Subject: Walk-past dinosaur for our exhibition sites

We run touring dinosaur exhibitions and need a new centrepiece: an animatronic Spinosaurus, front half only, bursting through a torn metal wall on a long plinth. We expect to order six a year.

It has to look life-size. The head should be at least 1 m long and the sail should top 3.3 m, but the whole exhibit must stay under 4.2 m. It gets 5.6 x 1.6 m of floor and may weigh 1,400 kg. The public stands behind a barrier 2.5 m in front of the plinth, and nothing may reach more than 1.8 m past the plinth's front edge.

When somebody comes up to the barrier it should roar and move for no more than ten seconds, then hold its pose. The head turns through at least 30 degrees and nods through 20, the jaw moves through 35, the eyes blink, both forearms move and the belly breathes by 40 mm. Expect 400 shows a day, 300 days a year.

Sites offer a 220 V single-phase earthed socket with 1,500 W, no compressed air, and a concrete floor that takes M16 expansion anchors. Some are only roofed, so allow for blown rain and 20 m/s gusts. An attendant at the barrier must be able to stop it, and it must never restart by itself.

We move exhibits between sites and repair them there. Neither job may involve cutting the skin.

We know yours is a small animatronics workshop with one sculptor, who cannot shape every figure afresh, and no large press.

**Design reasoning**

## What the brief asks of the structure

The animal leans out towards the public, so most of its weight hangs ahead of the leg it stands on. I estimate 71 kg for neck, head and jaw, 18 kg for each arm and 170 kg for the torso with its drives. The hidden steel in the leg can meet the body only 1.09 m behind the neck's swing axis. About that point the load is (71 × 1.77 + 36 × 1.1 + 170 × 0.4) kg m × 9.81 = 2.3 kN m, nose down.

A 20 m/s gust presses with about 250 Pa. On the near wall that makes 250 × 1.2 × 5 m² × 1.45 m = 2.2 kN m at its foot.

At 400 shows of 8 s the drives run under an hour a day, so motors without forced cooling should do; how warm they get inside the foam is to be tested. The neck lifts 120,000 times a year.

## Choices that set the layout

| Question | Chosen | Rejected, and why |
|---|---|---|
| What carries the body | Leg column plus a rear post | Leg column alone: 2.3 kN m on 1.38 m of 80 x 80 x 4 tube tilts it 0.013 rad, so the snout, 2.48 m ahead, sags 32 mm and bobs with every stroke |
| What moves the neck | Worm gear motor, crank, rod and lever | Air cylinders: no air on site. The same gearbox on the lift shaft: its wheel is rated for 124 N m, the neck weighs in at 370 |
| What balances the neck | Two extension springs | Counterweight: 370 N m at 0.25 m is 150 kg more |
| What shapes the body | Foam and skin from moulds taken off one master | Carving each body: six sculptings a year for one sculptor |

The post stands 333 mm behind the leg column and 227 mm to its side. It holds the tail down with about 2.3 / 0.333 = 6.9 kN. Its foot sits on levelling nuts, because two welded legs never come out equally long.

The torso is a welded truss, mostly of 40 x 40 x 3 tube, with chords 710 mm apart. That depth also separates the swing bearings.

## Moving a heavy head

Each crank turns one way only. The linkage sets the range and slows both ends of the stroke, and the worm holds the pose without a brake. Torques are at the joint.

| Axis | Needed | Drive gives, rated | Carried by |
|---|---|---|---|
| Neck swing, ±18° | 71 × 0.68² × 0.34 rad/s² = 11 N m, plus cloth | 275 N m (crank 31, lever 100 mm) | 40 mm shaft, bearings 764 mm apart, 620 N each from the neck's weight |
| Neck lift, ±12.5° | At most 370 − 170 from springs = 200 N m, head up | 124 × 200/43.5 = 570 N m, less a little for the rod's slant | 35 mm shaft, two pillow blocks |
| Jaw, 43.5° | 14 kg × 9.81 × 0.4 m × cos 51° = 35 N m at mid-stroke; about 41 with the head up | 45 N m | 20 mm pin, bronze bushes |
| Arms at the shoulder, 24° each | 18 × 9.81 × 0.35 × sin 29° = 30 N m | 60 N m | 25 mm shaft, two pillow blocks |
| Breathing, 6.2° | Stretching the belly cloth | 700 N at the push rod | Pin in two lugs |
| Eyelids, 80° | Friction only | 25 kg cm servo for both | Plastic bushes |

Each spring has 8 mm wire and pulls 1,120 N with the head down: 8 × 1,120 × 58 / (π × 8³) = 323 MPa, or about 390 with the coil's curvature. Its hooks bend at 16 × 1,120 × 58 / (π × 8³) = 646 MPa or more; their fatigue life must be worked out before release. With both springs off, the lift motor can still carry the neck. If the rod fails, rubber buffers 2° beyond the range should catch it.

## Skin that has to bend

Moulded foam will not stretch, so it stops short of every joint. At the neck, silicone-coated stretch cloth bridges a gap that opens to about 435 mm. Its spare length lies in three tucks, 35 to 50 mm deep. Smaller pieces close the belly, shoulders, cheeks and throat. The model still glues them all on; hook-and-loop tape, which isn't in it yet, must hold them before they can double as service doors.

## Pieces, materials and processes

| Pieces | Material | Process | What it asks of the shape |
|---|---|---|---|
| Plinth, truss, wall frames, legs | S235 tube | Sawn, welded | Straight lengths, plain mitres |
| Levers, brackets, flanges | S235 plate, mostly 10 and 12 mm | Laser cut, holes reamed or tapped | Flat outlines |
| Near wall panels | 1.5 mm S235 | Turret punch | One small lug, repeated |
| Deck, skirts, far wall | S235 sheet, 1 to 2 mm | Laser cut, some folded | Straight folds |
| Torn flaps | 3 mm S235; 6 mm S355 | Laser cut, rolled | One radius each; corners rounded 6 mm |
| Hoops | S235 tube and rod | Bent | Flat curves |
| Shafts and pins | S235; shoulder shafts C45, crank pins S355 | Turned | Plain steps |
| Body | Foam, 40 mm walls over the trunk | Poured in hand-laid moulds | Mostly halves that part at the mid-plane |
| Skin | Silicone, 5 mm | Cast onto the foam | Wrinkles that release from the mould |
| Teeth, claws, eyelids | Resin | Printed | No tooling |
| Gaiters and patches | Coated fabric | Formed or cut flat | Edges that lap onto bare foam |

Six sets a year justify hand-laid moulds and nothing harder. No piece needs a large press, but folds up to 2.6 m long need a folding machine.

The main bought parts are the gear motors, housed bearings, rod ends, buffers, eyes, servo and all the switchgear.

## Power, cables and stopping

A box behind the near wall turns 220 V into 24 V. The six motors take 39 A at full load, or 936 W. The swing and lift drivers are limited to rated current and the other four to 1.5 times that, so all six stalled at once take 46.8 A. A power loom and a signal loom climb the rear post to a junction box. Leads run from there to the motors' keyed plugs; those for the neck lift and the head cross the neck's axes in slack loops.

Both stop buttons drop the main contactor. One is on the box; the other is on a pendant with a 12 m lead. The key reset restores power only, and nothing moves until start is pressed.

## Assembly, moving and repair

1. Weld the plinth. Bolt on leg column and rear post, and lower the truss onto them.
2. Fit the swing motor and slide in the yoke with the neck beam and its drive, then fit shoulders, ribs and their drives, and the springs. Run it bare from a bench supply.
3. Glue on the neck foam, bolt on the head with four M10 bolts and two dowels, then dress the body.
4. Bolt down the walls and hang the control box.

The jaw motor and servo come out through the mouth. The swing, arm and rib motors come out through a 265 x 290 mm window in the right flank. For transport the walls and head unbolt, and the body lifts off by four lugs. The 4 mm seam behind the head would have to be slit if it were filled, so a soft 6 mm silicone cord closes it, pressed in dry and pulled out whole. The toes overhang the foot. They are glued to a 6 mm bracket on the foot plate, not to the deck, and lift off with the leg.

## Check against the brief

| Target | Verdict |
|---|---|
| Floor 5.6 x 1.6 m | Met: 5.0 x 1.42 m, with the body's rear, which overhangs the plinth |
| Height 3.3 to 4.2 m | Met: 3.74 m |
| Head at least 1 m | Met: 1.17 m |
| Reach up to 1.8 m | Met: 1.5 m, head swung fully out and raised |
| Up to 1,400 kg | Budget 1,050 kg; dense foam may make it 1,200. To be weighed |
| Head 30° and 20°, jaw 35° | Turn and jaw met in travel: 36° and 43.5°. Nod just missed: the neck nods 25°, but the head is turned 42° from it, so the snout pitches only about 18.5°. A throw of 48 mm on the lift crank would give 2 × asin(48/200) × cos 42° = 20.6°. The buffers would move out with it, the lift drive's rated torque would fall to 124 × 200/48 = 517 N m, and the jaw drive would have about 1 N m more to carry. But with the neck swung left and raised, head and jaw reach into the place where the left gaiter lies at rest. How its cloth folds clear of them has to be worked out first; until then the model keeps a throw of 43.5 mm, and this holds up its release. The jaw's torque with the head up is to be tested |
| Roar, blink, forearms | Met: 20 W speaker, lids turn 80°; each forearm swings 24° with its whole arm |
| Breath 40 mm | Met: 67 mm at the rear of the belly pad |
| Show within 10 s, pose held | Met: 8 s, one turn of the lift crank |
| Starts at the barrier | Sensor covers 1 to 5 m, barrier 3.9 m along its line; aim to be tested |
| 400 shows a day | To be tested |
| 220 V, 1,500 W | Met at full load: about 1.2 kW with a supply of 88% efficiency. Not yet shown for the 0.5 s that all six motors may stall at once: with every driver at 1.5 times rated current that would be 1.7 kW, but the limits on swing and lift take off 11.7 A × 24 V / 0.88 = 0.3 kW and leave 1.4 kW. The 88% is assumed, so the draw at these limits is to be measured, and the limits lowered if it passes 1,500 W |
| Rain, 20 m/s gusts | To be tested; the near wall's feet should bear about 5 kN m against 2.2 |
| M16 anchors | Met in fit: eight lugs with 17.5 mm holes. The anchors' pull in a gust is to be worked out |
| Attendant's stop, no self-restart | Met: the 12 m lead reaches the barrier, and a restart takes both key and start button |
| No cutting of skin | Not met yet. Head bolts and front lifting lugs lie behind the gaiters, the jaw motor behind the palate, and the swing, arm and rib motors behind the flank patch, all glued until tape is drawn in. Each arm's bolt lies under its glued outer half, which needs a seam that opens. Nothing else is slit for transport, since the cord behind the head pulls out and the toes lift off with the leg. The cord, squeezed from 6 mm to 4, has only its grip to hold it; its hold and its tightness in rain are to be tested |

These weak spots stay open:

- The jaw drive has almost no margin at rated torque with the head up. Its driver allows 1.5 times that, briefly, but this takes the gear wheel past its 20 N m rating. A crank throw of 28 mm would still give 2 × asin(28/90) = 36°, with 45 × 33.5/28 = 54 N m. The current limits must come down too: to 20/17.2 = 1.16 times rated for jaw and breathing, and 124/143 = 0.87 for the lift.
- The neck's tucks show as creases; the buyer has yet to be asked about them.
- The neck must be locked and its springs let off before the lift rod is removed. The springs come first, with the neck driven fully up from a bench supply: there each is stretched by 58 mm, and its nuts can give 68. At home it is stretched by 91 mm, so the nuts would leave the thread with 23 mm, or about 220 N, still in the spring. Once slack, the springs slip out of their slots, and the motor brings the neck home. If the motor is dead, they stay on, and leave the bolt 370 − 240 = 130 N m to hold. An M16 bolt, kept in the lift motor plate, locks it: with the neck at home it goes through the left neck plate into a tapped hole in the motor plate, 148 mm from the lift axis. The full 370 N m loads it with 370 / 0.148 = 2.5 kN. Over the 30 mm between the plates' middles that is at most 75 N m, or about 310 MPa, where grade 8.8 yields at 640. If the bolt is forgotten, the neck drops on the fitter, as far as the buffers. A guard that frees the rod only with the bolt in must be added.
- After a fall onto the buffers, the swing shaft must be checked for straightness. The blow has to be worked out, and the shaft thickened if it would bend.

design.py (build123d, millimetres) builds the pieces and their assembly, and ends with product, the parts list, where each made piece names the folder of its shop programs. Its other words: bodies: what moves as one, the first standing still; joins: how the copies of a body hold; joints: a tree, each at 0 in the pose drawn; loops: pins that close a linkage; springs: their two ends; cables: drawn only; order: each copy with the way it comes from, and how far; show: about six seconds of the product at work; slings: cloth or cord fast to two bodies; yearly: how many are made in a year; spec: the ratings, loads, sizes and flows of such a product; drives: what moves each axis; tools: tool points with their payload. Part 1 of 5:

FILE: design.py
"""Wall-breaking half-body animatronic Spinosaurus: plinth, torn wall, steel skeleton with seven drives, foam and silicone."""

import math
import random
from functools import cache
from itertools import accumulate
from typing import NamedTuple

from build123d import *
from build123d import SkipClean


# ---------------------------------------------------------------- frames: X forward, Y to the animal's left, Z up
DECK_Z = 650
BODY_HEADING = 66  # from the plinth's length, toward the hall
BODY = Location((-150, 2555, 0), (0, 0, -90 - BODY_HEADING))  # on the floor under the neck's swing axis
HEAD_TURN, HEAD_DIP, HEAD_TILT = 42, 12, 1
HEAD = BODY * Pos(680, 60, 2560) * Rot(0, 0, HEAD_TURN) * Rot(0, HEAD_DIP, 0) * Rot(HEAD_TILT, 0, 0)  # at the jaw hinge
JAW_ANGLE, JAW_RANGE = 56, (-38.5, 5)
JAW = HEAD * Rot(0, JAW_ANGLE, 0)
SHOULDER_X, SHOULDER_Y, SHOULDER_Z = 20, 420, 2300
ARM_RAISED = {1: 0, -1: 17}  # by side: 1 is the left, -1 the right
ARM = {side: BODY * Pos(SHOULDER_X, side * SHOULDER_Y, SHOULDER_Z) * Rot(0, -raised, 0) for side, raised in ARM_RAISED.items()}
LEG = Location((570, 3150, DECK_Z), (0, 0, 180))  # on the deck under the foot

# ---------------------------------------------------------------- the sculpture
SKIN, FOAM = 5, 40
CLOTH = 3


class Form(NamedTuple):
    """A body lofted through rows (ax, az, bx, bz, left, right, widest, na, nb): each section stands on the line a to b, bulges to
    its left and right, is widest at that share of the line, and is as full at a and at b as na and nb say (2 is an ellipse)."""

    rows: tuple
    grid: tuple  # foam facets along the body and round half of it; the skin has twice as many each way
    domes: tuple = (0, 0)  # how deep each end is rounded; 0 leaves it open
    swells: tuple = ()  # (radius, height, point, point, ...) on both sides: muscles and ridges, or hollows
    folds: tuple = ()  # (first, last, pitch, height, lean): wrinkles, in mm along the body; lean -1 keeps them to side a, 1 to b
    scales: float = 0


def upright(*rows):
    """Rows from (x, bottom, top, half width, widest, n below, n above)."""
    return tuple((x, z0, x, z1, half, half, *rest) for x, z0, z1, half, *rest in rows)


def along(*rows, n=2.0):
    """Rows from (x, z, direction of the section, half length, left, right)."""
    ways = [(half * math.cos(math.radians(angle)), half * math.sin(math.radians(angle))) for _, _, angle, half, *_ in rows]
    return tuple((x - dx, z - dz, x + dx, z + dz, left, right, 0.5, n, n) for (x, z, _, _, left, right), (dx, dz) in zip(rows, ways))


def digit(*joints, thick=1.0):
    """Rows for a finger, toe, claw or tooth from (x, z, radius), each square to the line through them."""
    near = [(joints[max(k - 1, 0)], joints[min(k + 1, len(joints) - 1)]) for k in range(len(joints))]
    return along(*((x, z, math.degrees(math.atan2(b[1] - a[1], b[0] - a[0])) + 90, r, r * thick, r * thick) for (x, z, r), (a, b) in zip(joints, near)))


TRUNK_REAR, TORSO_FRONT, NECK_REAR, LAP = -1520, 150, 420, 25  # the gaiter spans the gap and laps onto the foam
TRUNK = upright(
    (TRUNK_REAR, 1720, 3020, 440, 0.5, 2.3, 2.2), (-1350, 1650, 3075, 500, 0.5, 2.2, 2.1), (-1100, 1630, 3115, 545, 0.52, 2.1, 2.0),
    (-850, 1680, 3140, 560, 0.52, 2.1, 2.0), (-600, 1755, 3135, 530, 0.5, 2.2, 2.0), (-400, 1810, 3110, 455, 0.48, 2.4, 2.2),
    (-250, 1845, 3075, 398, 0.46, 2.5, 2.5), (0, 1880, 3000, 396, 0.45, 2.5, 2.7), (170, 1915, 2925, 385, 0.46, 2.4, 2.6),
    (320, 1970, 2885, 335, 0.49, 2.2, 2.4), (450, 2055, 2885, 290, 0.52, 2.1, 2.3), (580, 2190, 2880, 245, 0.54, 2.0, 2.2))
TRUNK_SWELLS = (
    (70, 22, (-330, 370, 2790), (-700, 470, 2760), (-1050, 500, 2640), (-1400, 470, 2520)),  # the long muscle of the back
    (45, -20, (-420, 350, 2010), (-750, 440, 2040), (-1100, 440, 2000)),  # the fold between flank and belly
    (40, -12, (-500, 300, 1900), (-1100, 340, 1830)),
    (150, 32, (15, 396, 2280), (15, 396, 2300)), (135, 58, (-10, 390, 2430), (-10, 385, 2500)), (120, 28, (-20, 380, 2560), (-25, 360, 2680)),  # the shoulder
    (95, 28, (-90, 0, 3030), (-400, 0, 3110), (-850, 0, 3140), (-1280, 0, 3090)),  # the back runs up into the sail
    (55, 13, (-420, 430, 2150), (-640, 520, 2420)), (55, 13, (-640, 480, 2140), (-870, 560, 2420)), (55, 12, (-860, 500, 2140), (-1080, 540, 2400)))  # ribs
TORSO = Form(TRUNK, (28, 22), (0, 110), TRUNK_SWELLS, (), 2.4)
NECK = Form(TRUNK, (8, 22), (0, 110), TRUNK_SWELLS, (), 2)

SAIL_RIBS = (  # foot and tip of each rib, half thickness
    (150, 2860, 215, 2950, 26), (60, 2880, 150, 3070, 36), (-40, 2900, 55, 3230, 44), (-140, 2930, -60, 3400, 50),
    (-250, 2960, -190, 3545, 56), (-370, 2990, -345, 3640, 60), (-490, 3010, -510, 3700, 62), (-610, 3020, -680, 3740, 62),
    (-730, 3020, -850, 3740, 62), (-850, 3020, -1020, 3715, 60), (-970, 3010, -1190, 3665, 58), (-1090, 3000, -1350, 3590, 54),
    (-1210, 2980, -1480, 3470, 48), (-1330, 2960, -1560, 3300, 42), (-1430, 2940, -1570, 3110, 34))
SAIL_WEB, SAIL_SCALLOP = 13, 16  # between two ribs the sail is so much thinner and lower
SAIL = Form(tuple(row for a, b in zip(SAIL_RIBS, SAIL_RIBS[1:] + SAIL_RIBS[-1:]) for row in (
    (*a[:4], a[4], a[4], 0.12, 3, 1.7),
    (*((u + v) / 2 - drop for u, v, drop in zip(a, b, (0, 0, 0, SAIL_SCALLOP))), *[(a[4] + b[4]) / 2 - SAIL_WEB] * 2, 0.12, 3, 1.7)))[:-1], (58, 6), (25, 30))

SKULL = Form(upright(
    (-90, -70, 455, 215, 0.3, 2.6, 2.2), (20, -90, 470, 258, 0.25, 3, 2.1), (150, -60, 432, 272, 0.25, 3.4, 2.2), (270, -50, 388, 262, 0.28, 3.6, 2.0),
    (370, -50, 348, 205, 0.28, 3.6, 1.9), (450, -110, 292, 156, 0.3, 3.6, 2.1), (560, -190, 205, 144, 0.28, 3.6, 2.0), (680, -235, 138, 140, 0.29, 3.6, 1.9),
    (770, -220, 114, 116, 0.36, 3.4, 2.0), (830, -205, 110, 101, 0.42, 3.2, 2.2), (900, -205, 90, 104, 0.42, 3.0, 2.2)), (42, 20), (100, 90), (
    (27, 50, (350, 112, 275), (320, 120, 345), (245, 140, 362), (150, 190, 320)),  # brow
    (46, -26, (285, 190, 258), (245, 205, 258)),  # eye socket
    (22, 18, (365, 130, 240), (345, 180, 170), (270, 235, 150), (170, 240, 220)),  # its lower rim
    (22, 22, (385, 72, 322), (470, 60, 262), (620, 42, 158)),  # crests down the snout
    (46, -10, (330, 0, 368), (560, 0, 205)),
    (46, 26, (345, 225, 75), (260, 265, 80)),  # cheek boss
    (45, -16, (480, 135, 120), (600, 120, 50)),  # hollow before the eye
    (17, -20, (705, 62, 98), (680, 66, 108)),  # nostril
    (26, 9, (715, 85, 62), (650, 90, 98)),
    (30, 12, (440, 160, 20), (560, 145, -70), (700, 135, -120)),  # upper lip
    (50, -16, (110, 235, 220), (40, 240, 200)),  # hollow of the temple
    (80, 22, (-60, 0, 460), (20, 0, 470))), (), 1.6)  # crown
LIP_LINE = ((-260, 34), (350, 34), (400, 20), (450, -18), (540, -88), (600, -124), (660, -146), (730, -146), (800, -116), (880, -122), (1050, -122))
GUM, VAULT = 18, 8  # the palate, and how far its middle is hollowed

JAW_PLAN = ((0, 272), (120, 256), (260, 212), (400, 162), (540, 122), (700, 99), (820, 98), (910, 97))  # x, half width
JAW_DEPTH = (165, 176, 168, 145, 124, 110, 112, 112)
JAW_TOP = -28
JAW_FORM = Form(upright(*((x, -depth, depth / 2, half, 2 / 3 + JAW_TOP / depth / 1.5, 2.2, 3) for (x, half), depth in zip(JAW_PLAN, JAW_DEPTH))), (22, 12), (160, 92), (), (), 1.4)
FLOOR = Form(upright(*((x, -66, 6, half, 0.55, 4, 3.4) for x, half in JAW_PLAN)), (17, 10), (150, 92), (
    (42, -22, (100, 130, 6), (300, 92, 6), (480, 44, 6), (640, 14, 6), (890, 0, 6)),))
TONGUE = Form(upright((150, -24, 4, 80, 0.4, 2, 2), (400, -24, 8, 56, 0.4, 2, 2), (620, -24, 8, 35, 0.4, 2, 2), (815, -22, 8, 27, 0.4, 2, 2)), (16, 5), (30, 30), (
    (9, -4, (200, 0, 8), (760, 0, 9)),))

ARM_FORM = Form(along((0, 196, 0, 84, 56, 14), (0, 150, 0, 152, 76, 14), n=2.8) + along((4, 70, 0, 206, 104, 14), n=2.4) + along(
    (25, -60, 0, 228, 132, 14), (0, -250, 0, 188, 128, 30),
    (-50, -410, 0, 116, 100, 80), (-30, -535, 14, 108, 88, 84), (18, -640, 22, 104, 66, 64), (38, -685, 24, 96, 52, 50)), (32, 9), (19, 45), ((75, 17, (0, 0, 5), (0, 0, -5)),),
    ((590, 730, 42, 5, 0), (810, 1010, 42, 4, 0)), 1.4)
ARM_FACE = ARM_FORM.rows[0][5] + ARM_FORM.scales  # round the shaft the arm's swell is cut flat, which bares its foam
SOCKET_R, SOCKET_Y = 220, SHOULDER_Y - ARM_FACE - CLOTH
SHOULDER_GAITER_R, SHAFT_HOLE_R = 125, 15
FINGERS = (((55, -600, 48), (145, -650, 49), (230, -710, 46), (282, -760, 48), (310, -792, 38)),
           ((35, -640, 46), (82, -730, 44), (128, -803, 42), (175, -858, 44), (203, -888, 34)),
           ((-5, -630, 46), (-15, -735, 45), (-5, -830, 43), (28, -905, 45), (52, -940, 35)))
HAND_CLAWS = ((308, -790, -48), (201, -886, -30), (51, -938, -24))  # x, z and slope of each root
LEG_FORM = Form(along(
    (12, 0, 0, 172, 150, 150), (10, 70, 0, 178, 160, 160), (-28, 200, 8, 164, 138, 138), (-136, 325, 10, 122, 114, 114), (-192, 470, 2, 110, 100, 100),
    (-200, 690, 0, 122, 114, 114), (-160, 910, 0, 184, 160, 160), (-155, 1130, 0, 250, 200, 200), (-155, 1330, 0, 270, 215, 215), n=2.4), (36, 10), (0, 60), (),
    ((130, 800, 56, 6, 0),), 1.2)
DEW_TOE, DEW_OUT = Form(digit((-235, 500, 30), (-262, 430, 33), (-272, 360, 33), (-274, 310, 28)), (8, 4), (20, 12), (), ((40, 220, 36, 3, 0),)), 70
SPUR_PLACE = Pos(-274, DEW_OUT, 306) * Rot(0, 88, 0)
TOES = ((40, 290), (-6, 345), (-44, 385))  # heading and reach of each
TOE_CLAW_RISE = 91
TOE_WEB, TOE_WEB_PLACE = Form(digit((-80, 30, 36), (0, 24, 36), (80, 30, 36)), (5, 4), (15, 15)), Rot(0, 0, 17) * Pos(205, 0, 0) * Rot(0, 0, 90)


def toe(reach):
    return Form(digit((10, 215, 62), (reach - 200, 142, 66), (reach - 115, 84, 66), (reach - 50, 52, 68), thick=1.0), (12, 5), (40, 55), (), ((110, reach - 30, 50, 5, 1),), 1)


def finger(joints):
    return Form(digit(*joints, thick=0.9), (12, 4), (25, 14), (), ((80, 330, 38, 4, 0),))


HAND_CLAW = Form(digit((-12, 0, 26), (35, 0, 27), (85, -10, 21), (130, -32, 13), (168, -64, 3), thick=0.72), (10, 6), (0, 3))
TOE_CLAW = Form(digit((-20, 0, 38), (30, 0, 38), (80, -17, 28), (122, -44, 15), (153, -76, 3), thick=0.75), (10, 6), (0, 3))
SPUR = Form(digit((-12, 0, 19), (25, 0, 19), (65, -6, 13), (105, -22, 3), thick=0.8), (5, 4), (0, 3))
TOOTH_ROOT = 12
TOOTH_LEAN = 20
TEETH = {"Fang": (56, 13), "Tooth": (46, 12), "Small tooth": (30, 9)}  # height and radius


def tooth(height, radius):
    return Form(digit((-TOOTH_ROOT, 0, radius), (0.2 * height, 0, radius), (0.6 * height, 0.03 * height, 0.72 * radius), (height - 2, 0.12 * height, 1.8)), (5, 4), (0, 2))


UPPER_TEETH = ((946, 20, "Fang"), (922, 53, "Fang"), (886, 70, "Tooth"), (850, 72, "Tooth"), (816, 78, "Small tooth"), (786, 87, "Small tooth"),
               (754, 99, "Small tooth"), (718, 116, "Fang"), (680, 122, "Tooth"), (642, 122, "Small tooth"), (604, 122, "Small tooth"), (566, 124, "Small tooth"),
               (528, 127, "Small tooth"), (492, 130, "Small tooth"))  # x, y
LOWER_TEETH = ((960, 16, "Tooth"), (940, 44, "Tooth"), (904, 61, "Tooth"), (860, 67, "Tooth"), (818, 68, "Small tooth"), (776, 68, "Tooth"),
               (730, 69, "Tooth"), (684, 72, "Tooth"), (638, 76, "Tooth"), (592, 82, "Tooth"), (548, 89, "Tooth"), (504, 98, "Tooth"),
               (462, 110, "Small tooth"), (424, 121, "Small tooth"), (388, 133, "Small tooth"), (352, 146, "Small tooth"), (318, 158, "Small tooth"), (284, 170, "Small tooth"))
EYE_X, EYE_Y, EYE_Z, EYE_R = 282, 164, 266, 23


def between(points, x):
    """The height of a polyline at x."""
    (x0, z0), (x1, z1) = next((pair for pair in zip(points, points[1:]) if x <= pair[1][0]), points[-2:])
    return z0 + (z1 - z0) * (x - x0) / (x1 - x0)


def middle(row):
    return row[0] + (row[2] - row[0]) * row[6], row[1] + (row[3] - row[1]) * row[6]


def shrunk(rows, inset):
    """The rows of the body that lies so much further in."""
    out = []
    for k, row in enumerate(rows):
        before, after = rows[max(k - 1, 0)], rows[min(k + 1, len(rows) - 1)]
        run, span = math.dist(middle(before), middle(after)), math.dist(row[:2], row[2:4])
        ux, uz = (row[2] - row[0]) / span, (row[3] - row[1]) / span
        rises = [(after[i] - before[i]) * ux + (after[i + 1] - before[i + 1]) * uz for i in (0, 2)] + [after[i] - before[i] for i in (4, 5)]
        a, b, left, right = (inset * min(math.hypot(1, rise / run), 1.6) for rise in rises)
        out.append((row[0] + a * ux, row[1] + a * uz, row[2] - b * ux, row[3] - b * uz, row[4] - left, row[5] - right, *row[6:]))
    return out


def closed(rows, domes, inset):
    """The rows with a dome added at each end that has one."""
    for depth in domes:
        rows = rows[::-1]
        if depth:
            last, (x, z) = rows[-1], middle(rows[-1])
            span = math.dist(last[:2], last[2:4])
            dx, dz = (last[3] - last[1]) / span, (last[0] - last[2]) / span
            way = math.copysign(depth - inset, (x - middle(rows[-2])[0]) * dx + (z - middle(rows[-2])[1]) * dz)
            for angle in map(math.radians, (30, 60, 90)):
                f, out = round(math.cos(angle), 9), way * math.sin(angle)
                rows = rows + [(*(c + (v - c) * f + d * out for v, c, d in zip(last, (x, z, x, z), (dx, dz, dx, dz))), last[4] * f, last[5] * f, *last[6:])]
    return rows


def stations(form, inset, count, span=None):
    """(distance along the body, row) at even steps, on curves that pass through the rows and never overshoot them."""
    outer, rows = closed(list(form.rows), form.domes, 0), closed(shrunk(form.rows, inset), form.domes, inset)
    steps = [(math.dist(a[:2], b[:2]) + math.dist(a[2:4], b[2:4]) + math.dist((*middle(a), a[4]), (*middle(b), b[4]))) / 3 for a, b in zip(outer, outer[1:])]
    runs = [0, *accumulate(steps)]
    rates = [[(v - u) / h for u, v in zip(a, b)] for a, b, h in zip(rows, rows[1:], steps)]
    slopes = [rates[0], *([2 * p * q / (p + q) if p * q > 0 else 0 for p, q in zip(a, b)] for a, b in zip(rates, rates[1:])), rates[-1]]
    first, last = (between([(row[0], run) for row, run in zip(rows, runs)], x) if x is not None else runs[-1] for x in span) if span else (0, runs[-1])
    out = []
    for i in range(count + 1):
        run = first + (last - first) * i / count
        k = min(sum(run >= r for r in runs[1:]), len(steps) - 1)
        t, h = (run - runs[k]) / steps[k], steps[k]
        row = [(1 + 2 * t) * (1 - t) ** 2 * a + t * (1 - t) ** 2 * h * p + t * t * (3 - 2 * t) * b + t * t * (t - 1) * h * q
               for a, b, p, q in zip(rows[k], rows[k + 1], slopes[k], slopes[k + 1])]
        if span and i in (0, count) and span[i > 0] is not None:
            row[0] = row[2] = span[i > 0]
        out.append((run, row))
    return out


def swelling(point, swells):
    total, (x, y, z) = 0, (point[0], abs(point[1]), point[2])
    for radius, height, *line in swells:
        nearest = math.inf
        for a, b in zip(line, line[1:]):
            way = [v - u for u, v in zip(a, b)]
            t = min(max(sum((p - u) * w for p, u, w in zip((x, y, z), a, way)) / sum(w * w for w in way), 0), 1)
            nearest = min(nearest, math.dist((x, y, z), [u + t * w for u, w in zip(a, way)]))
        total += height * math.exp(-(nearest / radius) ** 2)
    return total


def outline(row, side, count):
    """Points and outward normals round one side of a section, from a to b."""
    span, (x, z), wide = math.dist(row[:2], row[2:4]), middle(row), row[4 if side > 0 else 5]
    if span < 1e-3:
        return [((x, 0, z), (0, 0, 0))] * (count + 1)
    ux, uz, out = (row[2] - row[0]) / span, (row[3] - row[1]) / span, []
    for j in range(count + 1):
        c, s = -math.cos(math.pi * j / count), round(math.sin(math.pi * j / count), 9)
        n, high = (row[7], span * row[6]) if c < 0 else (row[8], span * (1 - row[6]))
        size = (abs(c) ** n + s ** n) ** (-1 / n)
        up, across = math.copysign(abs(c) ** (n - 1), c) / high, s ** (n - 1) / wide
        length = math.hypot(up, across)
        out.append(((x + ux * high * c * size, side * wide * s * size, z + uz * high * c * size), (ux * up / length, side * across / length, uz * up / length)))
    return out


def surface(form, side, inset=0, fine=False, span=None, grid=None):
    """One side of the form as rows of points. The fine surface is the skin's, with its wrinkles and scales."""
    count, around = grid or (n * (1 + fine) for n in form.grid)
    lines, chance = [], random.Random(1)
    for i, ((run, row), (_, outer)) in enumerate(zip(stations(form, inset, count, span), stations(form, 0, count, span))):
        line = []
        for j, ((point, _), (on_skin, normal)) in enumerate(zip(outline(row, side, around), outline(outer, side, around))):
            lift = swelling(on_skin, form.swells)
            if fine:
                lift += form.scales * chance.random() * (0 < i < count and 0 < j < around)
                for first, last, pitch, height, lean in form.folds:
                    if first < run < last:
                        share = math.sin(math.pi * (run - first) / (last - first)) ** 0.5 * (1 - lean * math.cos(math.pi * j / around)) / (1 + abs(lean))
                        lift += height * share * math.sin(math.pi * run / pitch + 0.6 * math.sin(5 * j / around + run / 90)) ** 2
            line.append(tuple(round(p + lift * n, 4) for p, n in zip(point, normal)))
        lines.append(line)
    return lines


def eased(lines, form, side, inset):
    """The foam's points, drawn in where its larger facets would bridge a crease of the skin."""
    close, out = surface(form, side, inset, grid=tuple(2 * n for n in form.grid)), [list(line) for line in lines]
    for i in range(1, len(lines) - 1):
        for j in range(1, len(lines[0]) - 1):
            here = Vector(lines[i][j])
            normal = (Vector(lines[i][j + 1]) - Vector(lines[i][j - 1])).cross(Vector(lines[i + 1][j]) - Vector(lines[i - 1][j])).normalized() * side
            bridge = max(((here + Vector(lines[i + a][j + b])) / 2 - Vector(close[2 * i + a][2 * j + b])).dot(normal) for a in (-1, 0, 1) for b in (-1, 0, 1))
            out[i][j] = tuple(round(v, 4) for v in here - normal * bridge)
    return out


def facets(form, side=0, inset=0, fine=False, span=None, grid=None, past=0):
    """The faces of the whole form, or of one side of it with a flat back that lies so far past the middle."""
    if side:
        rings = surface(form, side, inset, fine, span, grid)
        rings = [[(r[0][0], -side * past, r[0][2]), *r, (r[-1][0], -side * past, r[-1][2])] for r in rings] if past else rings
        flats = [[r[0] for r in rings] + [r[-1] for r in rings[::-1]]]
        bands = [rings]
    else:
        bands = [surface(form, s, inset, fine, span, grid) for s in (1, -1)]
        if form is SKULL and inset == SKIN:
            bands = [eased(band, form, s, inset) for band, s in zip(bands, (1, -1))]
        rings, flats = [a + b[::-1] for a, b in zip(*bands)], []
    faces = [corners for band in bands for a, b in zip(band, band[1:]) for j in range(len(a) - 1) for corners in ((a[j], a[j + 1], b[j + 1]), (a[j], b[j + 1], b[j]))]
    return [corners for corners in (list(dict.fromkeys(face)) for face in faces + flats + [rings[0], rings[-1]]) if len(corners) > 2]


@cache
def sculpt(form, side=0, inset=0, fine=False, span=None, grid=None, past=0):
    """The form as a solid. It is lofted in flat facets of a scale's size, which the mould maker's machine can take"""
    if side < 0 and all(row[4] == row[5] for row in form.rows):
        return sculpt(form, 1, inset, fine, span, grid, past).mirror(Plane.XZ)
    return Solid(Shell([Face(Wire.make_polygon(corners)) for corners in facets(form, side, inset, fine, span, grid, past)]))


def tooth_places(name):
    """Places of the teeth of one size: those of the head, and those of the jaw."""
    upper = [Pos(x, side * y, between(LIP_LINE, x) - GUM + 1) * Rot(side * 4, 0, 0) * Rot(0, 90, 0) * Rot(180, 0, 0) for x, y, size in UPPER_TEETH if size == name for side in (1, -1)]
    lower = [Pos(x, side * y, 0) * Rot(0, -90 - TOOTH_LEAN, 0) for x, y, size in LOWER_TEETH if size == name for side in (1, -1)]
    return upper, lower


HAND_CLAW_PLACES = [Pos(x, 0, z) * Rot(0, -slope, 0) for x, z, slope in HAND_CLAWS]
TOE_CLAW_PLACES = [Rot(0, 0, heading) * Pos(reach - 35, 0, TOE_CLAW_RISE) for heading, reach in TOES]

# ---------------------------------------------------------------- foam and skin
def block(low, high):
    return Solid.make_box(*(b - a for a, b in zip(low, high)), Plane(low))


def across(points, y0, y1):
    """An outline (x, z) drawn out from y0 to y1."""
    return Solid.extrude(Face(Wire.make_polygon([(x, y0, z) for x, z in points])), (0, y1 - y0, 0))


def round_hole(x, z, radius, y0, y1, sides=16):
    return across([(x + radius * math.cos(k * math.tau / sides), z + radius * math.sin(k * math.tau / sides)) for k in range(sides)], y0, y1)


def groove(points, width, y0, y1):
    """A channel along a polyline (x, z)."""
    ways = [Vector(b[0] - a[0], b[1] - a[1]).normalized() for a, b in zip(points, points[1:])]
    mitres = [(a + b) * (width / 2 / (1 + a.dot(b))) for a, b in zip(ways[:1] + ways, ways + ways[-1:])]
    sides = [[(x - s * m.Y, z + s * m.X) for (x, z), m in zip(points, mitres)] for s in (1, -1)]
    return across(sides[0] + sides[1][::-1], min(y0, y1), max(y0, y1))


def beyond(side):
    """All that lies past the parting, seen from the half on that side."""
    return block((-2500, min(0, -side * 900), -2500), (2500, max(0, -side * 900), 4500))


class Hide(NamedTuple):
    """A piece of the body: moulded foam, and the silicone skin that is cast onto it."""

    forms: tuple  # (form, place), merged
    side: int = 0  # 1 the left half, -1 the right half, 0 whole
    span: tuple = None  # x of its open ends
    cuts: tuple = ()  # sockets and eye holes, formed from outside
    openings: tuple = ()  # mouths and faces that meet other hides, formed from inside
    rooms: tuple = ()  # hollows and beds for the frame, in the foam alone
    bare: tuple = ()  # where cloth laps onto the foam, and the skin is left off


def carved(solid, *tools):
    """The solid less the tools, without the crumbs that they may leave."""
    with SkipClean():
        return Part([max(solid.cut(*tools).solids(), key=lambda piece: len(piece.faces()))])


@cache
def lofted(hide, inset=0, fine=False):
    """The hide's forms as one solid: the skin's outside, or the foam's."""
    first, *others = (sculpt(form, hide.side if place.position.Y == 0 else 0, inset, fine, hide.span, None, 0).moved(place) for form, place in hide.forms)
    with SkipClean():
        return first.fuse(*others) if others else first


def skin(hide):
    return carved(lofted(hide, 0, True), lofted(hide, SKIN, False), *hide.cuts, *hide.openings, *hide.bare)


def foam(hide):
    return carved(lofted(hide, SKIN, False), *hide.cuts, *hide.openings, *hide.rooms)


HERE = Location()
SEAM = 4  # between hides that meet; filled with silicone and painted over, but for the one behind the head, which a cord closes
TRUNK_ROOM = Form(TRUNK, (20, 10), (0, 110))
ROOM_SPAN = (TRUNK_REAR - 10, NECK_REAR)
BELLY = (-800, -360, 190)  # window for the breathing patch: rear, front, half width
FLANK = (-455, -190, 2480, 2770)  # service window in the right flank: rear, front, sill, head
HIP = (BODY.inverse() * LEG * Pos(-205, 0, 0)).position  # where the leg's column rises into the body
POST_X, POST_Y = -1420, 60
COLUMN, FLANGE, FLANGE_T, FOOT_T = 80, 200, 12, 20
TOE_BRACKET, TOE_BRACKET_T = ((55, FOOT_T), (100, FOOT_T), (100, 70), (250, 70), (250, 105), (55, 105)), 6  # in x and z: it stands on the foot plate and reaches into the middle toe
ANKLE_Z = 430
SAIL_ROD, SAIL_ROD_FOOT, SAIL_ROD_LENGTHS = 8, 2820, {"Long sail rod": 780, "Sail rod": 640, "Short sail rod": 500}
ARM_WIDE, ARM_THICK, HUB, HUB_WIDE, FINGER_ROD = 50, 30, 40, 60, 16
ARM_BONES = ((0, -HUB / 2), (-48, -420), (22, -630))
ROD_LAP, CLAW_PIN = 90, 18  # how far a finger's rod lies along the forearm, and reaches into its claw
JAW_BED, CHEEK_Y, CHEEK_T = -63, 66, 8
EYE_HOLE, EYE_CORNER = 29, (40, 8)  # the corner holds the lid's hub: how far back it runs, and half its height
LID_POCKETS = ((196, 216, 190, 300), (210, 258, 173, 276))  # in the foam, for each lid's lever and shaft: rear, front, half width, top


def sail_rods():
    """Name, foot and tip of the rod in each of the taller ribs."""
    for x0, z0, x1, z1, _ in SAIL_RIBS[3:-1]:
        way = Vector(x1 - x0, z1 - z0).normalized()
        foot = Vector(x0, z0) + way * ((SAIL_ROD_FOOT - z0) / way.Y)
        name = next(n for n, length in SAIL_ROD_LENGTHS.items() if length < (Vector(x1, z1) - foot).length - 60)
        tip = foot + way * SAIL_ROD_LENGTHS[name]
        yield name, (foot.X, foot.Y), (tip.X, tip.Y)


def finger_rod(k):
    """From the forearm's tube through finger k into its claw."""
    elbow, wrist = (Vector(*p) for p in ARM_BONES[1:])
    way = (wrist - elbow).normalized()
    beside = Vector(-way.Y, way.X) * ((FINGER_ROD + 0.5) * (1 - k))
    x, z, slope = HAND_CLAWS[k]
    claw = Vector(math.cos(math.radians(slope)), math.sin(math.radians(slope)))
    points = [wrist - way * ROD_LAP + beside, wrist - way * (30 - 15 * k) + beside, Vector(*FINGERS[k][2][:2]), Vector(x, z) - claw * 36, Vector(x, z) + claw * CLAW_PIN]
    return tuple((p.X, p.Y) for p in points)


def trunk_room(side=0):
    return sculpt(TRUNK_ROOM, side, SKIN + FOAM, False, ROOM_SPAN, None, 3 * abs(side))


@cache
def trunk_outside(around=14):
    return sculpt(Form(TRUNK, (22, around), (0, 110), TRUNK_SWELLS), 0, -SEAM, False, (TRUNK_REAR - 100, NECK_REAR))


def torso_windows(side, lap):
    (rear, front, half), (x0, x1, z0, z1) = BELLY, FLANK
    belly = block((rear - lap, -half - lap, 1500), (front + lap, half + lap, 2000))
    return [belly] if side > 0 else [belly, block((x0 - lap, -520, z0 - lap), (x1 + lap, -200, z1 + lap))]


@cache
def torso(side):
    notch = (HIP.X, 58, HIP.Y - 58, 5) if side < 0 else (POST_X, COLUMN / 2 + 16, -5, POST_Y + COLUMN / 2 + 4)
    looms = block((POST_X - COLUMN / 2, -14, 1500), (POST_X + COLUMN / 2 + 16, 5, 1900))
    shoulder = (round_hole(SHOULDER_X, SHOULDER_Z, radius, *sorted((side * y, side * 600)), sides) for radius, y, sides in ((SHAFT_HOLE_R, 250, 16), (SOCKET_R, SOCKET_Y, 48)))
    return Hide(((TORSO, HERE),), side, (TRUNK_REAR, TORSO_FRONT + LAP), tuple(shoulder),
                (block((notch[0] - notch[1], notch[2], 1500), (notch[0] + notch[1], notch[3], 1900)), block((-1440, -6, 2900), (-100, 6, 3300)), *[looms] * (side < 0)),
                (trunk_room(side), *torso_windows(side, 0)), (block((TORSO_FRONT, -600, 1500), (400, 600, 3200)), *torso_windows(side, LAP)))


def below_lips(rise=0):
    return across([*((x, z + rise) for x, z in LIP_LINE), (LIP_LINE[-1][0], -600), (LIP_LINE[0][0], -600)], -500, 500)


@cache
def jaw_socket():
    """The ball that the back of the jaw sweeps, in the head's frame."""
    ball = sculpt(Form(upright((-5, -184, 184, 286, 0.5, 2.3, 2.3), (5, -184, 184, 286, 0.5, 2.3, 2.3)), (12, 10), (179, 179)))
    return ball.cut(block((-400, -400, 14), (400, 400, 400)).moved(Rot(0, JAW_ANGLE + JAW_RANGE[1], 0)))


def neck_room(side=0):
    return sculpt(Form(TRUNK, (8, 10), (0, 110)), side, SKIN + FOAM, False, (NECK_REAR - LAP - 10, None), None, 3 * abs(side))


@cache
def neck(side):
    head, wide_open = BODY.inverse() * HEAD, BODY.inverse() * JAW * Rot(0, JAW_RANGE[1], 0)
    skull = sculpt(SKULL, 0, -SEAM, grid=(24, 12)).cut(below_lips(-SEAM))
    mouth = across(((-20, 40), (400, 40), (400, -500), (230, -500)), -300, 300)
    return Hide(((NECK, HERE),), side, (NECK_REAR - LAP, None), (),
                (skull.moved(head), jaw_socket().moved(head), mouth.moved(head), sculpt(JAW_FORM, 0, -3 * SEAM, grid=(14, 8)).moved(wide_open)), (neck_room(side),),
                (block((200, -600, 1500), (NECK_REAR, 600, 3200)),))


SKULL_ROOM = Form(upright(*((x, -500, top, half, 300 / (top + 500), 2, n) for x, top, half, n in (
    (-95, 350, 140, 4), (20, 400, 200, 3.7), (150, 375, 204, 3.8), (255, 342, 204, 3.4), (330, 312, 122, 4), (450, 225, 96, 3), (560, 161, 86, 2.6),
    (680, 98, 78, 2.4), (770, 52, 64, 2.6), (890, 14, 54, 3.4)))), (22, 12), (40, 30))


@cache
def head():
    back, half = EYE_CORNER
    rim = [(EYE_X + x, EYE_Z + z) for x, z in (*(polar(EYE_HOLE, angle) for angle in range(-150, 151, 20)), (-back, half), (-back, -half))]
    eyes = (across(rim, y0, y0 + 240) for y0 in (60, -300))
    throat = across(((-60, -300), (-60, 215), (-300, 215), (-300, -300)), -70, 150)  # where the neck beam comes in
    pockets = (block((rear, -wide, -100), (front, wide, top)) for rear, front, wide, top in LID_POCKETS)
    return Hide(((SKULL, HERE),), 0, None, tuple(eyes), (below_lips(), jaw_socket(), throat), (sculpt(SKULL_ROOM), *pockets))


def jaw_notch():
    return block((-300, -102, -112), (48, 102, 200))


@cache
def jaw():
    trough = Solid.extrude(Face(Wire.make_polygon([(x, y, JAW_BED) for x, y in ((40, -66), (895, -32), (895, 32), (40, 66))])), (0, 0, 100))
    return Hide(((JAW_FORM, HERE),), 0, None, (), (block((-400, -400, JAW_TOP), (1200, 400, 300)), jaw_notch()), (trough,))


@cache
def sail(side):
    rods = (groove((foot, tip), SAIL_ROD, -SAIL_ROD / 2, SAIL_ROD / 2) for _, foot, tip in sail_rods())
    return Hide(((SAIL, HERE),), side, None, (), (trunk_outside(44),), tuple(rods))


@cache
def arm(side):
    """The left arm's outer (1) or inner (-1) half."""
    rods = [groove(finger_rod(k), FINGER_ROD, -FINGER_ROD / 2, FINGER_ROD / 2) for k in range(len(FINGERS))]
    elbow, wrist = (Vector(*p) for p in ARM_BONES[1:])
    rods.append(groove([tuple(wrist + (wrist - elbow).normalized() * s)[:2] for s in (-ROD_LAP - 2, 15)], ARM_WIDE + 4, -FINGER_ROD / 2, FINGER_ROD / 2))  # where they lie side by side
    claws = [sculpt(HAND_CLAW).moved(place) for place in HAND_CLAW_PLACES]
    frame = [groove(ARM_BONES, ARM_WIDE, -1, FINGER_ROD / 2 + ARM_THICK), block((-52, -1, -HUB / 2 - 1), (52, HUB + 2, HUB / 2 + 1))] * (side > 0)
    flat = (round_hole(0, 0, SHOULDER_GAITER_R + 5, -100, -ARM_FACE),) * (side < 0)
    return Hide(tuple((form, HERE) for form in (ARM_FORM, *map(finger, FINGERS))), side, None, flat, (*claws, round_hole(0, 0, 14, -100, 1)), (*rods, *frame))


def column_line():
    return (0, FOOT_T), ((LEG.inverse() * BODY * Pos(HIP)).position.X, ANKLE_Z)


@cache
def leg(side):
    foot, ankle = column_line()
    column = groove((foot, ankle, (ankle[0], 1500)), COLUMN, -COLUMN / 2, COLUMN / 2)
    room = sculpt(LEG_FORM._replace(rows=LEG_FORM.rows[4:], domes=(75, 75)), side, 64, grid=(14, 6), past=3)
    flange = block((-FLANGE / 2 - 2, -FLANGE / 2 - 2, -1), (FLANGE / 2 + 2, FLANGE / 2 + 2, 50))
    forms = ((LEG_FORM, HERE), (DEW_TOE, Pos(0, DEW_OUT, 0))) if side > 0 else ((LEG_FORM, HERE),)
    belly = trunk_outside().moved(LEG.inverse() * BODY)
    cuts, openings = ((sculpt(SPUR).moved(SPUR_PLACE), belly), (flange,)) if side > 0 else ((), (flange, belly))
    bracket = across(TOE_BRACKET, -TOE_BRACKET_T / 2, TOE_BRACKET_T / 2)
    return Hide(forms, side, None, cuts, (*openings, bracket), (room, column))


@cache
def toes():
    claws = (seat.moved(place) for place in TOE_CLAW_PLACES for seat in (sculpt(TOE_CLAW), block((-21, -29.5, -3), (100, 29.5, 100))))  # open seats
    foot = sculpt(LEG_FORM, 0, -SEAM, grid=(24, 8))
    return Hide((*((toe(reach), Rot(0, 0, heading)) for heading, reach in TOES), (TOE_WEB, TOE_WEB_PLACE)), 0, None, tuple(claws), (block((-400, -600, -200), (700, 600, 0)), foot),
                (across(TOE_BRACKET, -TOE_BRACKET_T / 2, TOE_BRACKET_T / 2),))


def make_left_torso_skin():
    return skin(torso(1))


def make_left_torso_foam():
    return foam(torso(1))


def make_right_torso_skin():
    return skin(torso(-1))


def make_right_torso_foam():
    return foam(torso(-1))


def make_left_neck_skin():
    return skin(neck(1))


def make_left_neck_foam():
    return foam(neck(1))


def make_right_neck_skin():
    return skin(neck(-1))


def make_right_neck_foam():
    return foam(neck(-1))


def make_head_skin():
    return skin(head())


def make_head_foam():
    return foam(head())


def make_jaw_skin():
    return skin(jaw())


def make_jaw_foam():
    return foam(jaw())


@cache
def make_left_sail_skin():
    return skin(sail(1))


@cache
def make_left_sail_foam():
    return foam(sail(1))


def make_right_sail_skin():
    return make_left_sail_skin().mirror(Plane.XZ)


def make_right_sail_foam():
    return make_left_sail_foam().mirror(Plane.XZ)


@cache
def make_left_arm_outer_skin():
    return skin(arm(1))


@cache
def make_left_arm_outer_foam():
    return foam(arm(1))


@cache
def make_left_arm_inner_skin():
    return skin(arm(-1))


@cache
def make_left_arm_inner_foam():
    return foam(arm(-1))


def make_right_arm_outer_skin():
    return make_left_arm_outer_skin().mirror(Plane.XZ)


def make_right_arm_outer_foam():
    return make_left_arm_outer_foam().mirror(Plane.XZ)


def make_right_arm_inner_skin():
    return make_left_arm_inner_skin().mirror(Plane.XZ)


def make_right_arm_inner_foam():
    return make_left_arm_inner_foam().mirror(Plane.XZ)


def make_leg_inner_skin():
    return skin(leg(1))


def make_leg_inner_foam():
    return foam(leg(1))


def make_leg_outer_skin():
    return skin(leg(-1))


def make_leg_outer_foam():
    return foam(leg(-1))


def make_toes_skin():
    return skin(toes())


def make_toes_foam():
    return foam(toes())


def teeth_in(jaw_index):
    return [sculpt(tooth(*size)).moved(place) for name, size in TEETH.items() for place in tooth_places(name)[jaw_index]]


PALATE_REAR = 150
VAULT_PLAN = ((200, 150), (420, 112), (560, 100), (700, 88), (790, 62), (900, 36))


def make_palate():
    """The roof of the mouth with the upper gums."""
    core, above, below, sockets = sculpt(SKULL, 0, SKIN + 1, grid=(34, 12)), below_lips(), below_lips(-GUM), teeth_in(0)
    plan = Face(Wire.make_polygon([(x, y, -400) for x, y in VAULT_PLAN] + [(x, -y, -400) for x, y in VAULT_PLAN[::-1]]))
    vault = Solid.extrude(plan, (0, 0, 600)) & below_lips(VAULT - GUM)
    opening = [block((-400, -400, -200), (30, 400, 200)), block((0, -CHEEK_Y - CHEEK_T - 6, -200), (PALATE_REAR, CHEEK_Y + CHEEK_T + 6, 200))]
    return carved(core & above, below, vault, *opening, *sockets)


def make_tongue():
    """The floor of the mouth: lower lip, gums and tongue."""
    with SkipClean():
        floor = sculpt(FLOOR, fine=True).fuse(sculpt(TONGUE))
    return carved(floor, block((-400, -400, -200), (1200, 400, JAW_TOP)), jaw_notch(), *teeth_in(1))


TUCK_XS, TUCK_SPARE = (215, 285, 355), 1.1  # TUCK_SPARE: the cloth is so many times as long as the widest gap that it spans
TUCK_MOUTH = ((26, 0), (17, 1.5), (12, 5), (9, 11))  # from the tuck's middle, and down from the skin
TUCK_ROOT = ((6.5, 5), (5, 2), (2, 0))  # from its middle, and up from its floor
TUCK_LOSS = 12  # of each wall's depth, what the rounding takes from the spare length


def bisector(before, here, after):
    """The way that a line of points runs at one of them, shorter by as much as the line turns there."""
    legs = [(Vector(b) - Vector(a)).normalized() for a, b in ((before, here), (here, after)) if a != b]
    return sum(legs, Vector()) / len(legs)


def cloth(inside, hem=Vector(0, 1, 0)):
    """Stretch cloth that lies on rows of points, which follow one another along X. Its two other edges are trimmed square to hem."""
    outside, last_i, last_j = [], len(inside) - 1, len(inside[0]) - 1
    for i, line in enumerate(inside):
        outside.append([])
        for j, point in enumerate(line):
            ahead = bisector(inside[max(i - 1, 0)][j], point, inside[min(i + 1, last_i)][j])
            normal = ahead.cross(bisector(line[max(j - 1, 0)], point, line[min(j + 1, last_j)])).normalized()
            way = Vector(normal.X * (0 < i < last_i), normal.Y, normal.Z) - hem * (normal.dot(hem) * (j in (0, last_j)))
            outside[i].append(tuple(Vector(point) - way * (CLOTH / way.dot(normal) / ahead.length)))
    faces = [c for band in (inside, outside) for a, b in zip(band, band[1:]) for j in range(last_j) for c in ((a[j], a[j + 1], b[j + 1]), (a[j], b[j + 1], b[j]))]
    faces += [inside[k] + outside[k][::-1] for k in (0, -1)] + [[r[k] for r in inside] + [r[k] for r in outside[::-1]] for k in (0, -1)]
    return Solid(Shell([Face(Wire.make_polygon(corners)) for corners in faces]))


def foam_ring(x):
    """Points on the trunk's foam, and their outward normals, round its left side from throat to nape."""
    count, span = 2 * TORSO.grid[1], (x, x + 1)
    normals = (normal for _, normal in outline(stations(TORSO, 0, 1, span)[0][1], 1, count))
    return [(Vector(p), Vector(n)) for p, n in zip(surface(TORSO, 1, SKIN, span=span, grid=(1, count))[0], normals)]


def tuck_depths():
    """Round the neck, each as deep as the swing and the lift together ask of that line: 35 at the nape, 50 beside the throat, where the gap opens to 435."""
    pivot = Vector(LIFT_X, 0, LIFT_Z)
    for (fixed, _), (moving, _) in zip(foam_ring(TORSO_FRONT + LAP), foam_ring(NECK_REAR - LAP)):
        widest = max(((pivot + (moving - pivot).rotate(Axis.Y, up * LIFT_RANGE)).rotate(Axis.Z, left * SWING_RANGE) - fixed).length for up in (1, -1) for left in (1, -1))
        yield (TUCK_SPARE * widest - (moving - fixed).length) / (2 * len(TUCK_XS)) + TUCK_LOSS


def gaiter_points():
    depths = list(tuck_depths())
    wall = [(dx, [down] * len(depths)) for dx, down in TUCK_MOUTH] + [(dx, [depth - up for depth in depths]) for dx, up in TUCK_ROOT]
    rows = [(x, [0] * len(depths)) for x in (TORSO_FRONT + 1, TORSO_FRONT + LAP, NECK_REAR - LAP, NECK_REAR - 1)]
    rows += [(x + side * dx, downs) for x in TUCK_XS for side in (1, -1) for dx, downs in wall]
    return [[tuple(p - n * down) for (p, n), down in zip(foam_ring(x), downs)] for x, downs in sorted(rows)]


@cache
def make_left_gaiter():
    """Silicone-coated stretch cloth where the neck bends. Its spare length lies in three deep tucks, which show as creases."""
    return Part([cloth(gaiter_points())])


def make_right_gaiter():
    return make_left_gaiter().mirror(Plane.XZ)


def belly_points(rear, front, half, count=12):
    """Points on the foam under the belly, in rows from the animal's right to its left."""
    lines = surface(TORSO, 1, SKIN, span=(rear, front), grid=(count, 52))
    return [[(line[0][0], y, between([p[1:] for p in line[:20]], abs(y))) for y in (half * (2 * j / count - 1) for j in range(count + 1))] for line in lines]


def patch_points():
    rear, front, half = BELLY
    return belly_points(rear - LAP + 1, front + LAP - 1, half + LAP - 1)


def make_belly_patch():
    """Coated stretch cloth that the rib panel pushes out and draws in"""
    return Part([cloth(patch_points())])


def flank_points(count=12):
    """Points on the foam round the service window, mirrored to the left side."""
    rear, front, low, high = (edge + way * (LAP - 1) for edge, way in zip(FLANK, (-1, 1, -1, 1)))
    lines = surface(TORSO, 1, SKIN, span=(rear, front), grid=(count, 52))
    return [[(line[0][0], between([(p[2], p[1]) for p in line[20:45]], z), z) for z in (low + (high - low) * j / count for j in range(count + 1))] for line in lines]


def make_flank_patch():
    """Coated cloth over the service window, on the side away from the public"""
    return Part([cloth(flank_points(), Z).mirror(Plane.XZ)])


def make_shoulder_gaiter():
    """Coated stretch cloth that shuts the shaft's hole: fast to the socket's floor by its outer 25 mm and to the arm by its inner 20"""
    with BuildPart() as part:
        with BuildSketch():
            Circle(SHOULDER_GAITER_R)
            Circle(SHAFT_HOLE_R, mode=Mode.SUBTRACT)
        extrude(amount=CLOTH)
    return part.part


PAD = ((-740, 1790), (-440, 1878))  # the face that lies on the rib panel's rods
PAD_HALF = 130


def make_belly_pad():
    """Foam between the rib panel and the patch"""
    belly, shape = sculpt(TORSO, 0, SKIN, False, (BELLY[0], BELLY[1]), (8, 26)), across((*PAD, (PAD[1][0], 1500), (PAD[0][0], 1500)), -PAD_HALF, PAD_HALF)
    with BuildPart() as part:
        add(belly)
        add(shape, mode=Mode.INTERSECT)
    return part.part


def make_hand_claw():
    claw = sculpt(HAND_CLAW)
    with BuildPart() as part:
        add(claw)
        with BuildSketch(Plane.YZ.offset(CLAW_PIN + 1)):
            Circle(FINGER_ROD / 2 + 0.1)
        extrude(amount=-50, mode=Mode.SUBTRACT)
    return part.part


def make_toe_claw():
    return Part([sculpt(TOE_CLAW)])


def make_dewclaw():
    return Part([sculpt(SPUR)])


def make_fang():
    return Part([sculpt(tooth(*TEETH["Fang"]))])


def make_tooth():
    return Part([sculpt(tooth(*TEETH["Tooth"]))])


def make_small_tooth():
    return Part([sculpt(tooth(*TEETH["Small tooth"]))])


# ---------------------------------------------------------------- how steel pieces are modelled
X, Y, Z = Vector(1, 0, 0), Vector(0, 1, 0), Vector(0, 0, 1)
ON_FACE = (Align.CENTER, Align.CENTER, Align.MIN)
CLEAR = {3: 3.4, 4: 4.5, 5: 5.5, 6: 6.6, 8: 9, 10: 11, 12: 13.5, 16: 17.5}  # ISO 273 clearance holes


def tan(degrees):
    return math.tan(math.radians(degrees))


def polar(radius, degrees):
    return radius * math.cos(math.radians(degrees)), radius * math.sin(math.radians(degrees))


def square(half, d):
    return tuple((x, y, d) for x in (-half, half) for y in (-half, half))


def oblong(x0, y0, x1, y1, radius=0):
    return (x0, y0, radius), (x1, y0, radius), (x1, y1, radius), (x0, y1, radius)


def lay(start, along, up=Z):
    return Location(Plane(start, x_dir=along, z_dir=up))


def facing(point, normal):
    return Location(Plane(point, z_dir=normal))


def sideways(y):
    """Stands a plate that is drawn in x and z against y, on the side of -y."""
    return lay((0, y, 0), X, -Y)


def crosswise(x):
    """Stands a plate that is drawn in y and z against x, on the side of +x."""
    return lay((x, 0, 0), Y, X)


class Bore(NamedTuple):
    at: tuple
    along: tuple
    d: float
    depth: float
    tapped: bool = False


class Bar(NamedTuple):
    """Tube or bar along X. Section: (type, w, h, wall), (type, d, wall) if round, or ("hex", across flats). Each end is cut at (mitre, bevel)."""

    section: tuple
    length: float
    start: tuple = (0, 0)
    end: tuple = (0, 0)
    bores: tuple = ()


def drill(bores):
    for bore in bores:
        with Locations(facing(bore.at, bore.along)):
            Cylinder(bore.d / 2, bore.depth, align=ON_FACE, mode=Mode.SUBTRACT)


@cache
def sawn(bar):
    (kind, *sizes), spare = bar.section, 100
    with BuildPart() as part:
        with BuildSketch(Plane.YZ.offset(-spare)):
            if kind == "box":
                w, h, wall = sizes
                RectangleRounded(w, h, 2 * wall)
                RectangleRounded(w - 2 * wall, h - 2 * wall, wall, mode=Mode.SUBTRACT)
            elif kind == "rect":
                Rectangle(*sizes)
            elif kind == "hex":
                RegularPolygon(sizes[0] / 2, 6, major_radius=False)
            else:
                Circle(sizes[0] / 2)
                if kind == "tube":
                    Circle(sizes[0] / 2 - sizes[1], mode=Mode.SUBTRACT)
        extrude(amount=bar.length + 2 * spare)
        for x, (mitre, bevel), keep in ((0, bar.start, Keep.TOP), (bar.length, bar.end, Keep.BOTTOM)):
            split(bisect_by=Plane((x, 0, 0), z_dir=(1, -tan(mitre), -tan(bevel))), keep=keep)
        drill(bar.bores)
    return part.part


def strut(section, a, b, normal):
    """A bar from a to b between two faces of that normal, and its place."""
    way = (Vector(b) - Vector(a)).normalized()
    cut = (0, way.get_angle(normal))
    up = way * way.dot(normal) - normal
    return Bar(section, round(math.dist(a, b), 2), cut, cut), lay(a, way, up)


def profile(corners):
    """The face within corners (x, y), or (x, y, radius) where they are rounded."""
    with BuildSketch() as sketch:
        Polygon(*(corner[:2] for corner in corners), align=None)
        for x, y, radius in (corner for corner in corners if corner[2:] > (0,)):
            fillet(sketch.vertices().sort_by_distance((x, y, 0))[0], radius)
    face = sketch.face()
    return face if face.normal_at().Z > 0 else -face


@cache
def plate(corners, thickness, holes=(), windows=()):
    """A laser-cut plate on z = 0, with holes (x, y, d)."""
    outside, openings = profile(corners), [profile(window) for window in windows]
    with BuildPart() as part:
        with BuildSketch():
            add(outside)
            for opening in openings:
                add(opening, mode=Mode.SUBTRACT)
            for x, y, d in holes:
                with Locations((x, y)):
                    Circle(d / 2, mode=Mode.SUBTRACT)
        extrude(amount=thickness)
    return part.part


@cache
def lever(reach, thickness, hub, tip):
    """Two eyes, each (outside, bore), joined by their tangents; the tip lies along X."""
    slant = math.degrees(math.acos((hub[0] - tip[0]) / 2 / reach))
    (x0, y0), (x1, y1) = polar(hub[0] / 2, slant), polar(tip[0] / 2, slant)
    with BuildPart() as part:
        with BuildSketch():
            with BuildLine():
                ThreePointArc((x0, y0), (-hub[0] / 2, 0), (x0, -y0))
                Line((x0, -y0), (reach + x1, -y1))
                ThreePointArc((reach + x1, -y1), (reach + tip[0] / 2, 0), (reach + x1, y1))
                Line((reach + x1, y1), (x0, y0))
            make_face()
            for x, bore in ((0, hub[1]), (reach, tip[1])):
                with Locations((x, 0)):
                    Circle(bore / 2, mode=Mode.SUBTRACT)
        extrude(amount=thickness)
    return part.part


@cache
def turned(corners, bores=()):
    """A piece about Z, from its half section (radius, z)."""
    with BuildPart() as part:
        with BuildSketch(Plane.XZ):
            Polygon(*corners, align=None)
        revolve(axis=Axis.Z)
        drill(bores)
    return part.part

def stepped(*steps, lead=1):
    """The half section of a shaft with steps (d, length) from z = 0, and a lead-in chamfer at each end."""
    ends = [0, *accumulate(length for _, length in steps)]
    side = [(d / 2, z) for (d, _), *span in zip(steps, ends, ends[1:]) for z in span]
    (r0, _), (r1, top) = side[0], side[-1]
    return (0, 0), (r0 - lead, 0), (r0, lead), *side[1:-1], (r1, top - lead), (r1 - lead, top), (0, top)


def ring(bore, outside, length):
    return turned(((bore / 2, 0), (outside / 2, 0), (outside / 2, length), (bore / 2, length)))


class Wireform(NamedTuple):
    """Rod, or tube with a wall, that is bent flat, through corners (x, y)."""

    d: float
    radius: float
    corners: tuple
    wall: float = 0


@cache
def bent(form):
    with BuildPart() as part:
        with BuildLine() as path:
            FilletPolyline(*form.corners, radius=form.radius)
        with BuildSketch(Plane((*form.corners[0], 0), z_dir=Vector(form.corners[1]) - Vector(form.corners[0]))):
            Circle(form.d / 2)
            if form.wall:
                Circle(form.d / 2 - form.wall, mode=Mode.SUBTRACT)
        sweep(path=path.line)
    return part.part


class Tray(NamedTuple):
    """Sheet on z = 0 with flanges folded up by the angle. A flange is (edge, height); edge k runs anticlockwise from corner k."""

    thickness: float
    corners: tuple
    flanges: tuple
    holes: tuple = ()
    angle: float = 90


BEND_R, RELIEF = 2, 0.3


def folds(tray):
    """For each flange: the frame at the start of its edge (X along it, Y inward), its length and its height."""
    for k, height in tray.flanges:
        a, b = Vector(tray.corners[k]), Vector(tray.corners[(k + 1) % len(tray.corners)])
        way = (b - a).normalized()
        yield lay(a + way * RELIEF, way), (b - a).length - 2 * RELIEF, height


@cache
def folded(tray):
    t, pieces = tray.thickness, [plate(tray.corners, tray.thickness, tray.holes)]
    for frame, length, height in folds(tray):
        crease = Axis((0, 0, t + BEND_R), -X)
        bend = Solid.revolve(Face(Wire.make_polygon([(0, 0, 0), (length, 0, 0), (length, 0, t), (0, 0, t)])), tray.angle, crease)
        leg = plate(oblong(0, -height, length, 0), t).rotate(crease, tray.angle)
        pieces += [bend.moved(frame), leg.moved(frame)]
    with BuildPart() as part:
        add(pieces)
    return part.part


class Flap(NamedTuple):
    """Sheet that is rolled up from its root on the Y axis; its corners are (way round the roll, y)."""

    thickness: float
    radius: float
    corners: tuple


TIP_R = 6  # no torn corner is left sharp


@cache
def rolled(flap):
    r, turn = flap.radius + flap.thickness / 2, max(s for s, _ in flap.corners) / flap.radius
    middle_way = Vector(math.sin(turn / 2), 0, -math.cos(turn / 2))
    centre = Vector(0, 0, r + flap.thickness / 2)
    wrapped = [centre + Vector(r * math.sin(s / flap.radius), y, -r * math.cos(s / flap.radius)) for s, y in flap.corners]
    stencil = Face(Wire.make_polygon([p - middle_way * (p - centre).dot(middle_way) for p in wrapped]))
    stencil = stencil.fillet_2d(TIP_R, [corner for corner in stencil.vertices() if corner.X > stencil.bounding_box().min.X + 1])
    line = Edge.make_line((0, -3000, flap.thickness / 2), (0, 3000, flap.thickness / 2)).rotate(Axis(centre, -Y), -5)
    roll = Face.revolve(line, math.degrees(turn) + 10, Axis(centre, -Y))
    torn = (roll & Solid.extrude(stencil, middle_way * 2 * r)).face()
    with BuildPart() as part:
        thicken(torn, amount=flap.thickness / 2, both=True)
    return part.part


# ---------------------------------------------------------------- standard parts
HEXAGONS = {6: (10, 4, 5.2), 8: (13, 5.3, 6.8), 10: (16, 6.4, 8.4), 12: (18, 7.5, 10.8), 16: (24, 10, 14.8)}  # across flats, ISO 4017 head, ISO 4032 nut
PAN_HEADS = {3: (5.6, 2.4), 4: (8, 3.1), 4.8: (9.5, 3.7), 5: (9.5, 3.7)}  # ISO 7045, ISO 7049
LOCK_NUTS = {10: (8.4, 11.4)}  # height of the hexagon, and in all
THIN_NUTS = {12: 6}  # ISO 4035
WIDE_WASHER = (17, 45, 6)  # DIN 6340 M16, hardened: it bridges a levelling hole
WASHERS = {10: (10.5, 20, 2), 12: (13, 24, 2.5), 20: (21, 37, 3)}  # ISO 7089
PILOT = 3.8  # for a self-tapping screw of 4.8


@cache
def hex_bolt(d, length):
    with BuildPart() as part:
        with BuildSketch():
            RegularPolygon(HEXAGONS[d][0] / 2, 6, major_radius=False)
        extrude(amount=HEXAGONS[d][1])
        with BuildSketch():
            Circle(d / 2)
        extrude(amount=-length)
    return part.part


@cache
def hex_nut(d, thin=False):
    with BuildPart() as part:
        with BuildSketch():
            RegularPolygon(HEXAGONS[d][0] / 2, 6, major_radius=False)
            Circle(d / 2, mode=Mode.SUBTRACT)
        extrude(amount=THIN_NUTS[d] if thin else HEXAGONS[d][2])
    return part.part


def lock_nut(d):
    """ISO 7040."""
    flats, (hexagon, high) = HEXAGONS[d][0], LOCK_NUTS[d]
    with BuildPart() as part:
        with BuildSketch():
            RegularPolygon(flats / 2, 6, major_radius=False)
        extrude(amount=hexagon)
        Cylinder(flats / 2 - 0.5, high, align=ON_FACE)
        Hole(d / 2)
    return part.part


def washer(d):
    return ring(*WASHERS[d])


def pan_screw(d, length):
    r, high = PAN_HEADS[d][0] / 2, PAN_HEADS[d][1]
    return turned(((0, -length), (d / 2, -length), (d / 2, 0), (r, 0), (r, 0.45 * high), (0.57 * r, high), (0, high)))


def set_screw(d, length):
    return turned(((0, -length), (0.4 * d, -length), (d / 2, 0.1 * d - length), (d / 2, 0), (0, 0)))


def roll_pin(d, length):
    return ring(0.6 * d, d, length)


def threaded_rod(d, length):
    return turned(tuple((r, z - length) for r, z in stepped((d, length))))


ROD_END_EYE, ROD_END_BALL, ROD_END_REACH, ROD_END_THREAD = (32, 12), (15.4, 16), 54, 32  # ISO 12240-4 series K, size 12: diameter and width of eye and ball faces


@cache
def rod_end():
    """With its shank along X. The ball, which tilts 13 degrees, is drawn as one with the eye"""
    with BuildPart() as part:
        Cylinder(ROD_END_EYE[0] / 2, ROD_END_EYE[1])
        Cylinder(ROD_END_BALL[0] / 2, ROD_END_BALL[1])
        for d, length in ((PIN, ROD_END_THREAD), (PIN - 1, ROD_END_REACH)):
            with BuildSketch(Plane.YZ.offset(ROD_END_REACH)):
                Circle(d / 2)
            extrude(amount=-length)
        Hole(PIN / 2)
    return part.part


PLUG_THREAD, PLUG_GRIP, PLUG_L = 20, 8, 34  # keyed circular plugs in the figure


def round_plug():
    r = PLUG_THREAD / 2
    return turned(((r, 0), (r + 2.5, 0), (r + 2.5, 14), (r, 14), (r, PLUG_L - 6), (r - 3, PLUG_L), (0, PLUG_L), (0, PLUG_GRIP + 1), (r, PLUG_GRIP + 1)))


class Gearbox(NamedTuple):
    """A worm gear motor: its output points along Z from the mounting face, and the motor lies along X."""

    shaft: float
    key: tuple  # DIN 6885: width, and how far its top is from the axis
    bolt: float
    circle: float
    pilot: float
    half: float
    width: float
    centres: float
    motor: tuple  # diameter, length
    torque: float  # the most that its wheel is rated for, N m
    socket: float  # how far beside the motor's axis its lead is plugged in


# Motor and first gear stage are drawn as one barrel
LARGE_BOX = Gearbox(25, (8, 15.5), 8, 85, 70, 60, 96, 50, (90, 150), 124, 18)  # size 050
SMALL_BOX = Gearbox(14, (5, 9), 6, 65, 55, 40, 76, 30, (68, 120), 20, -18)  # size 030
OUTPUT_LENGTH, OUTPUT_SEAT, BOX_THREAD = 39, 30, 15


def box_bolts(box):
    return [polar(box.circle / 2, 45 + 90 * k) for k in range(4)]


def motor_tail(box):
    return Vector(box.half + 20 + box.motor[1], box.centres, -box.width / 2 - 2)
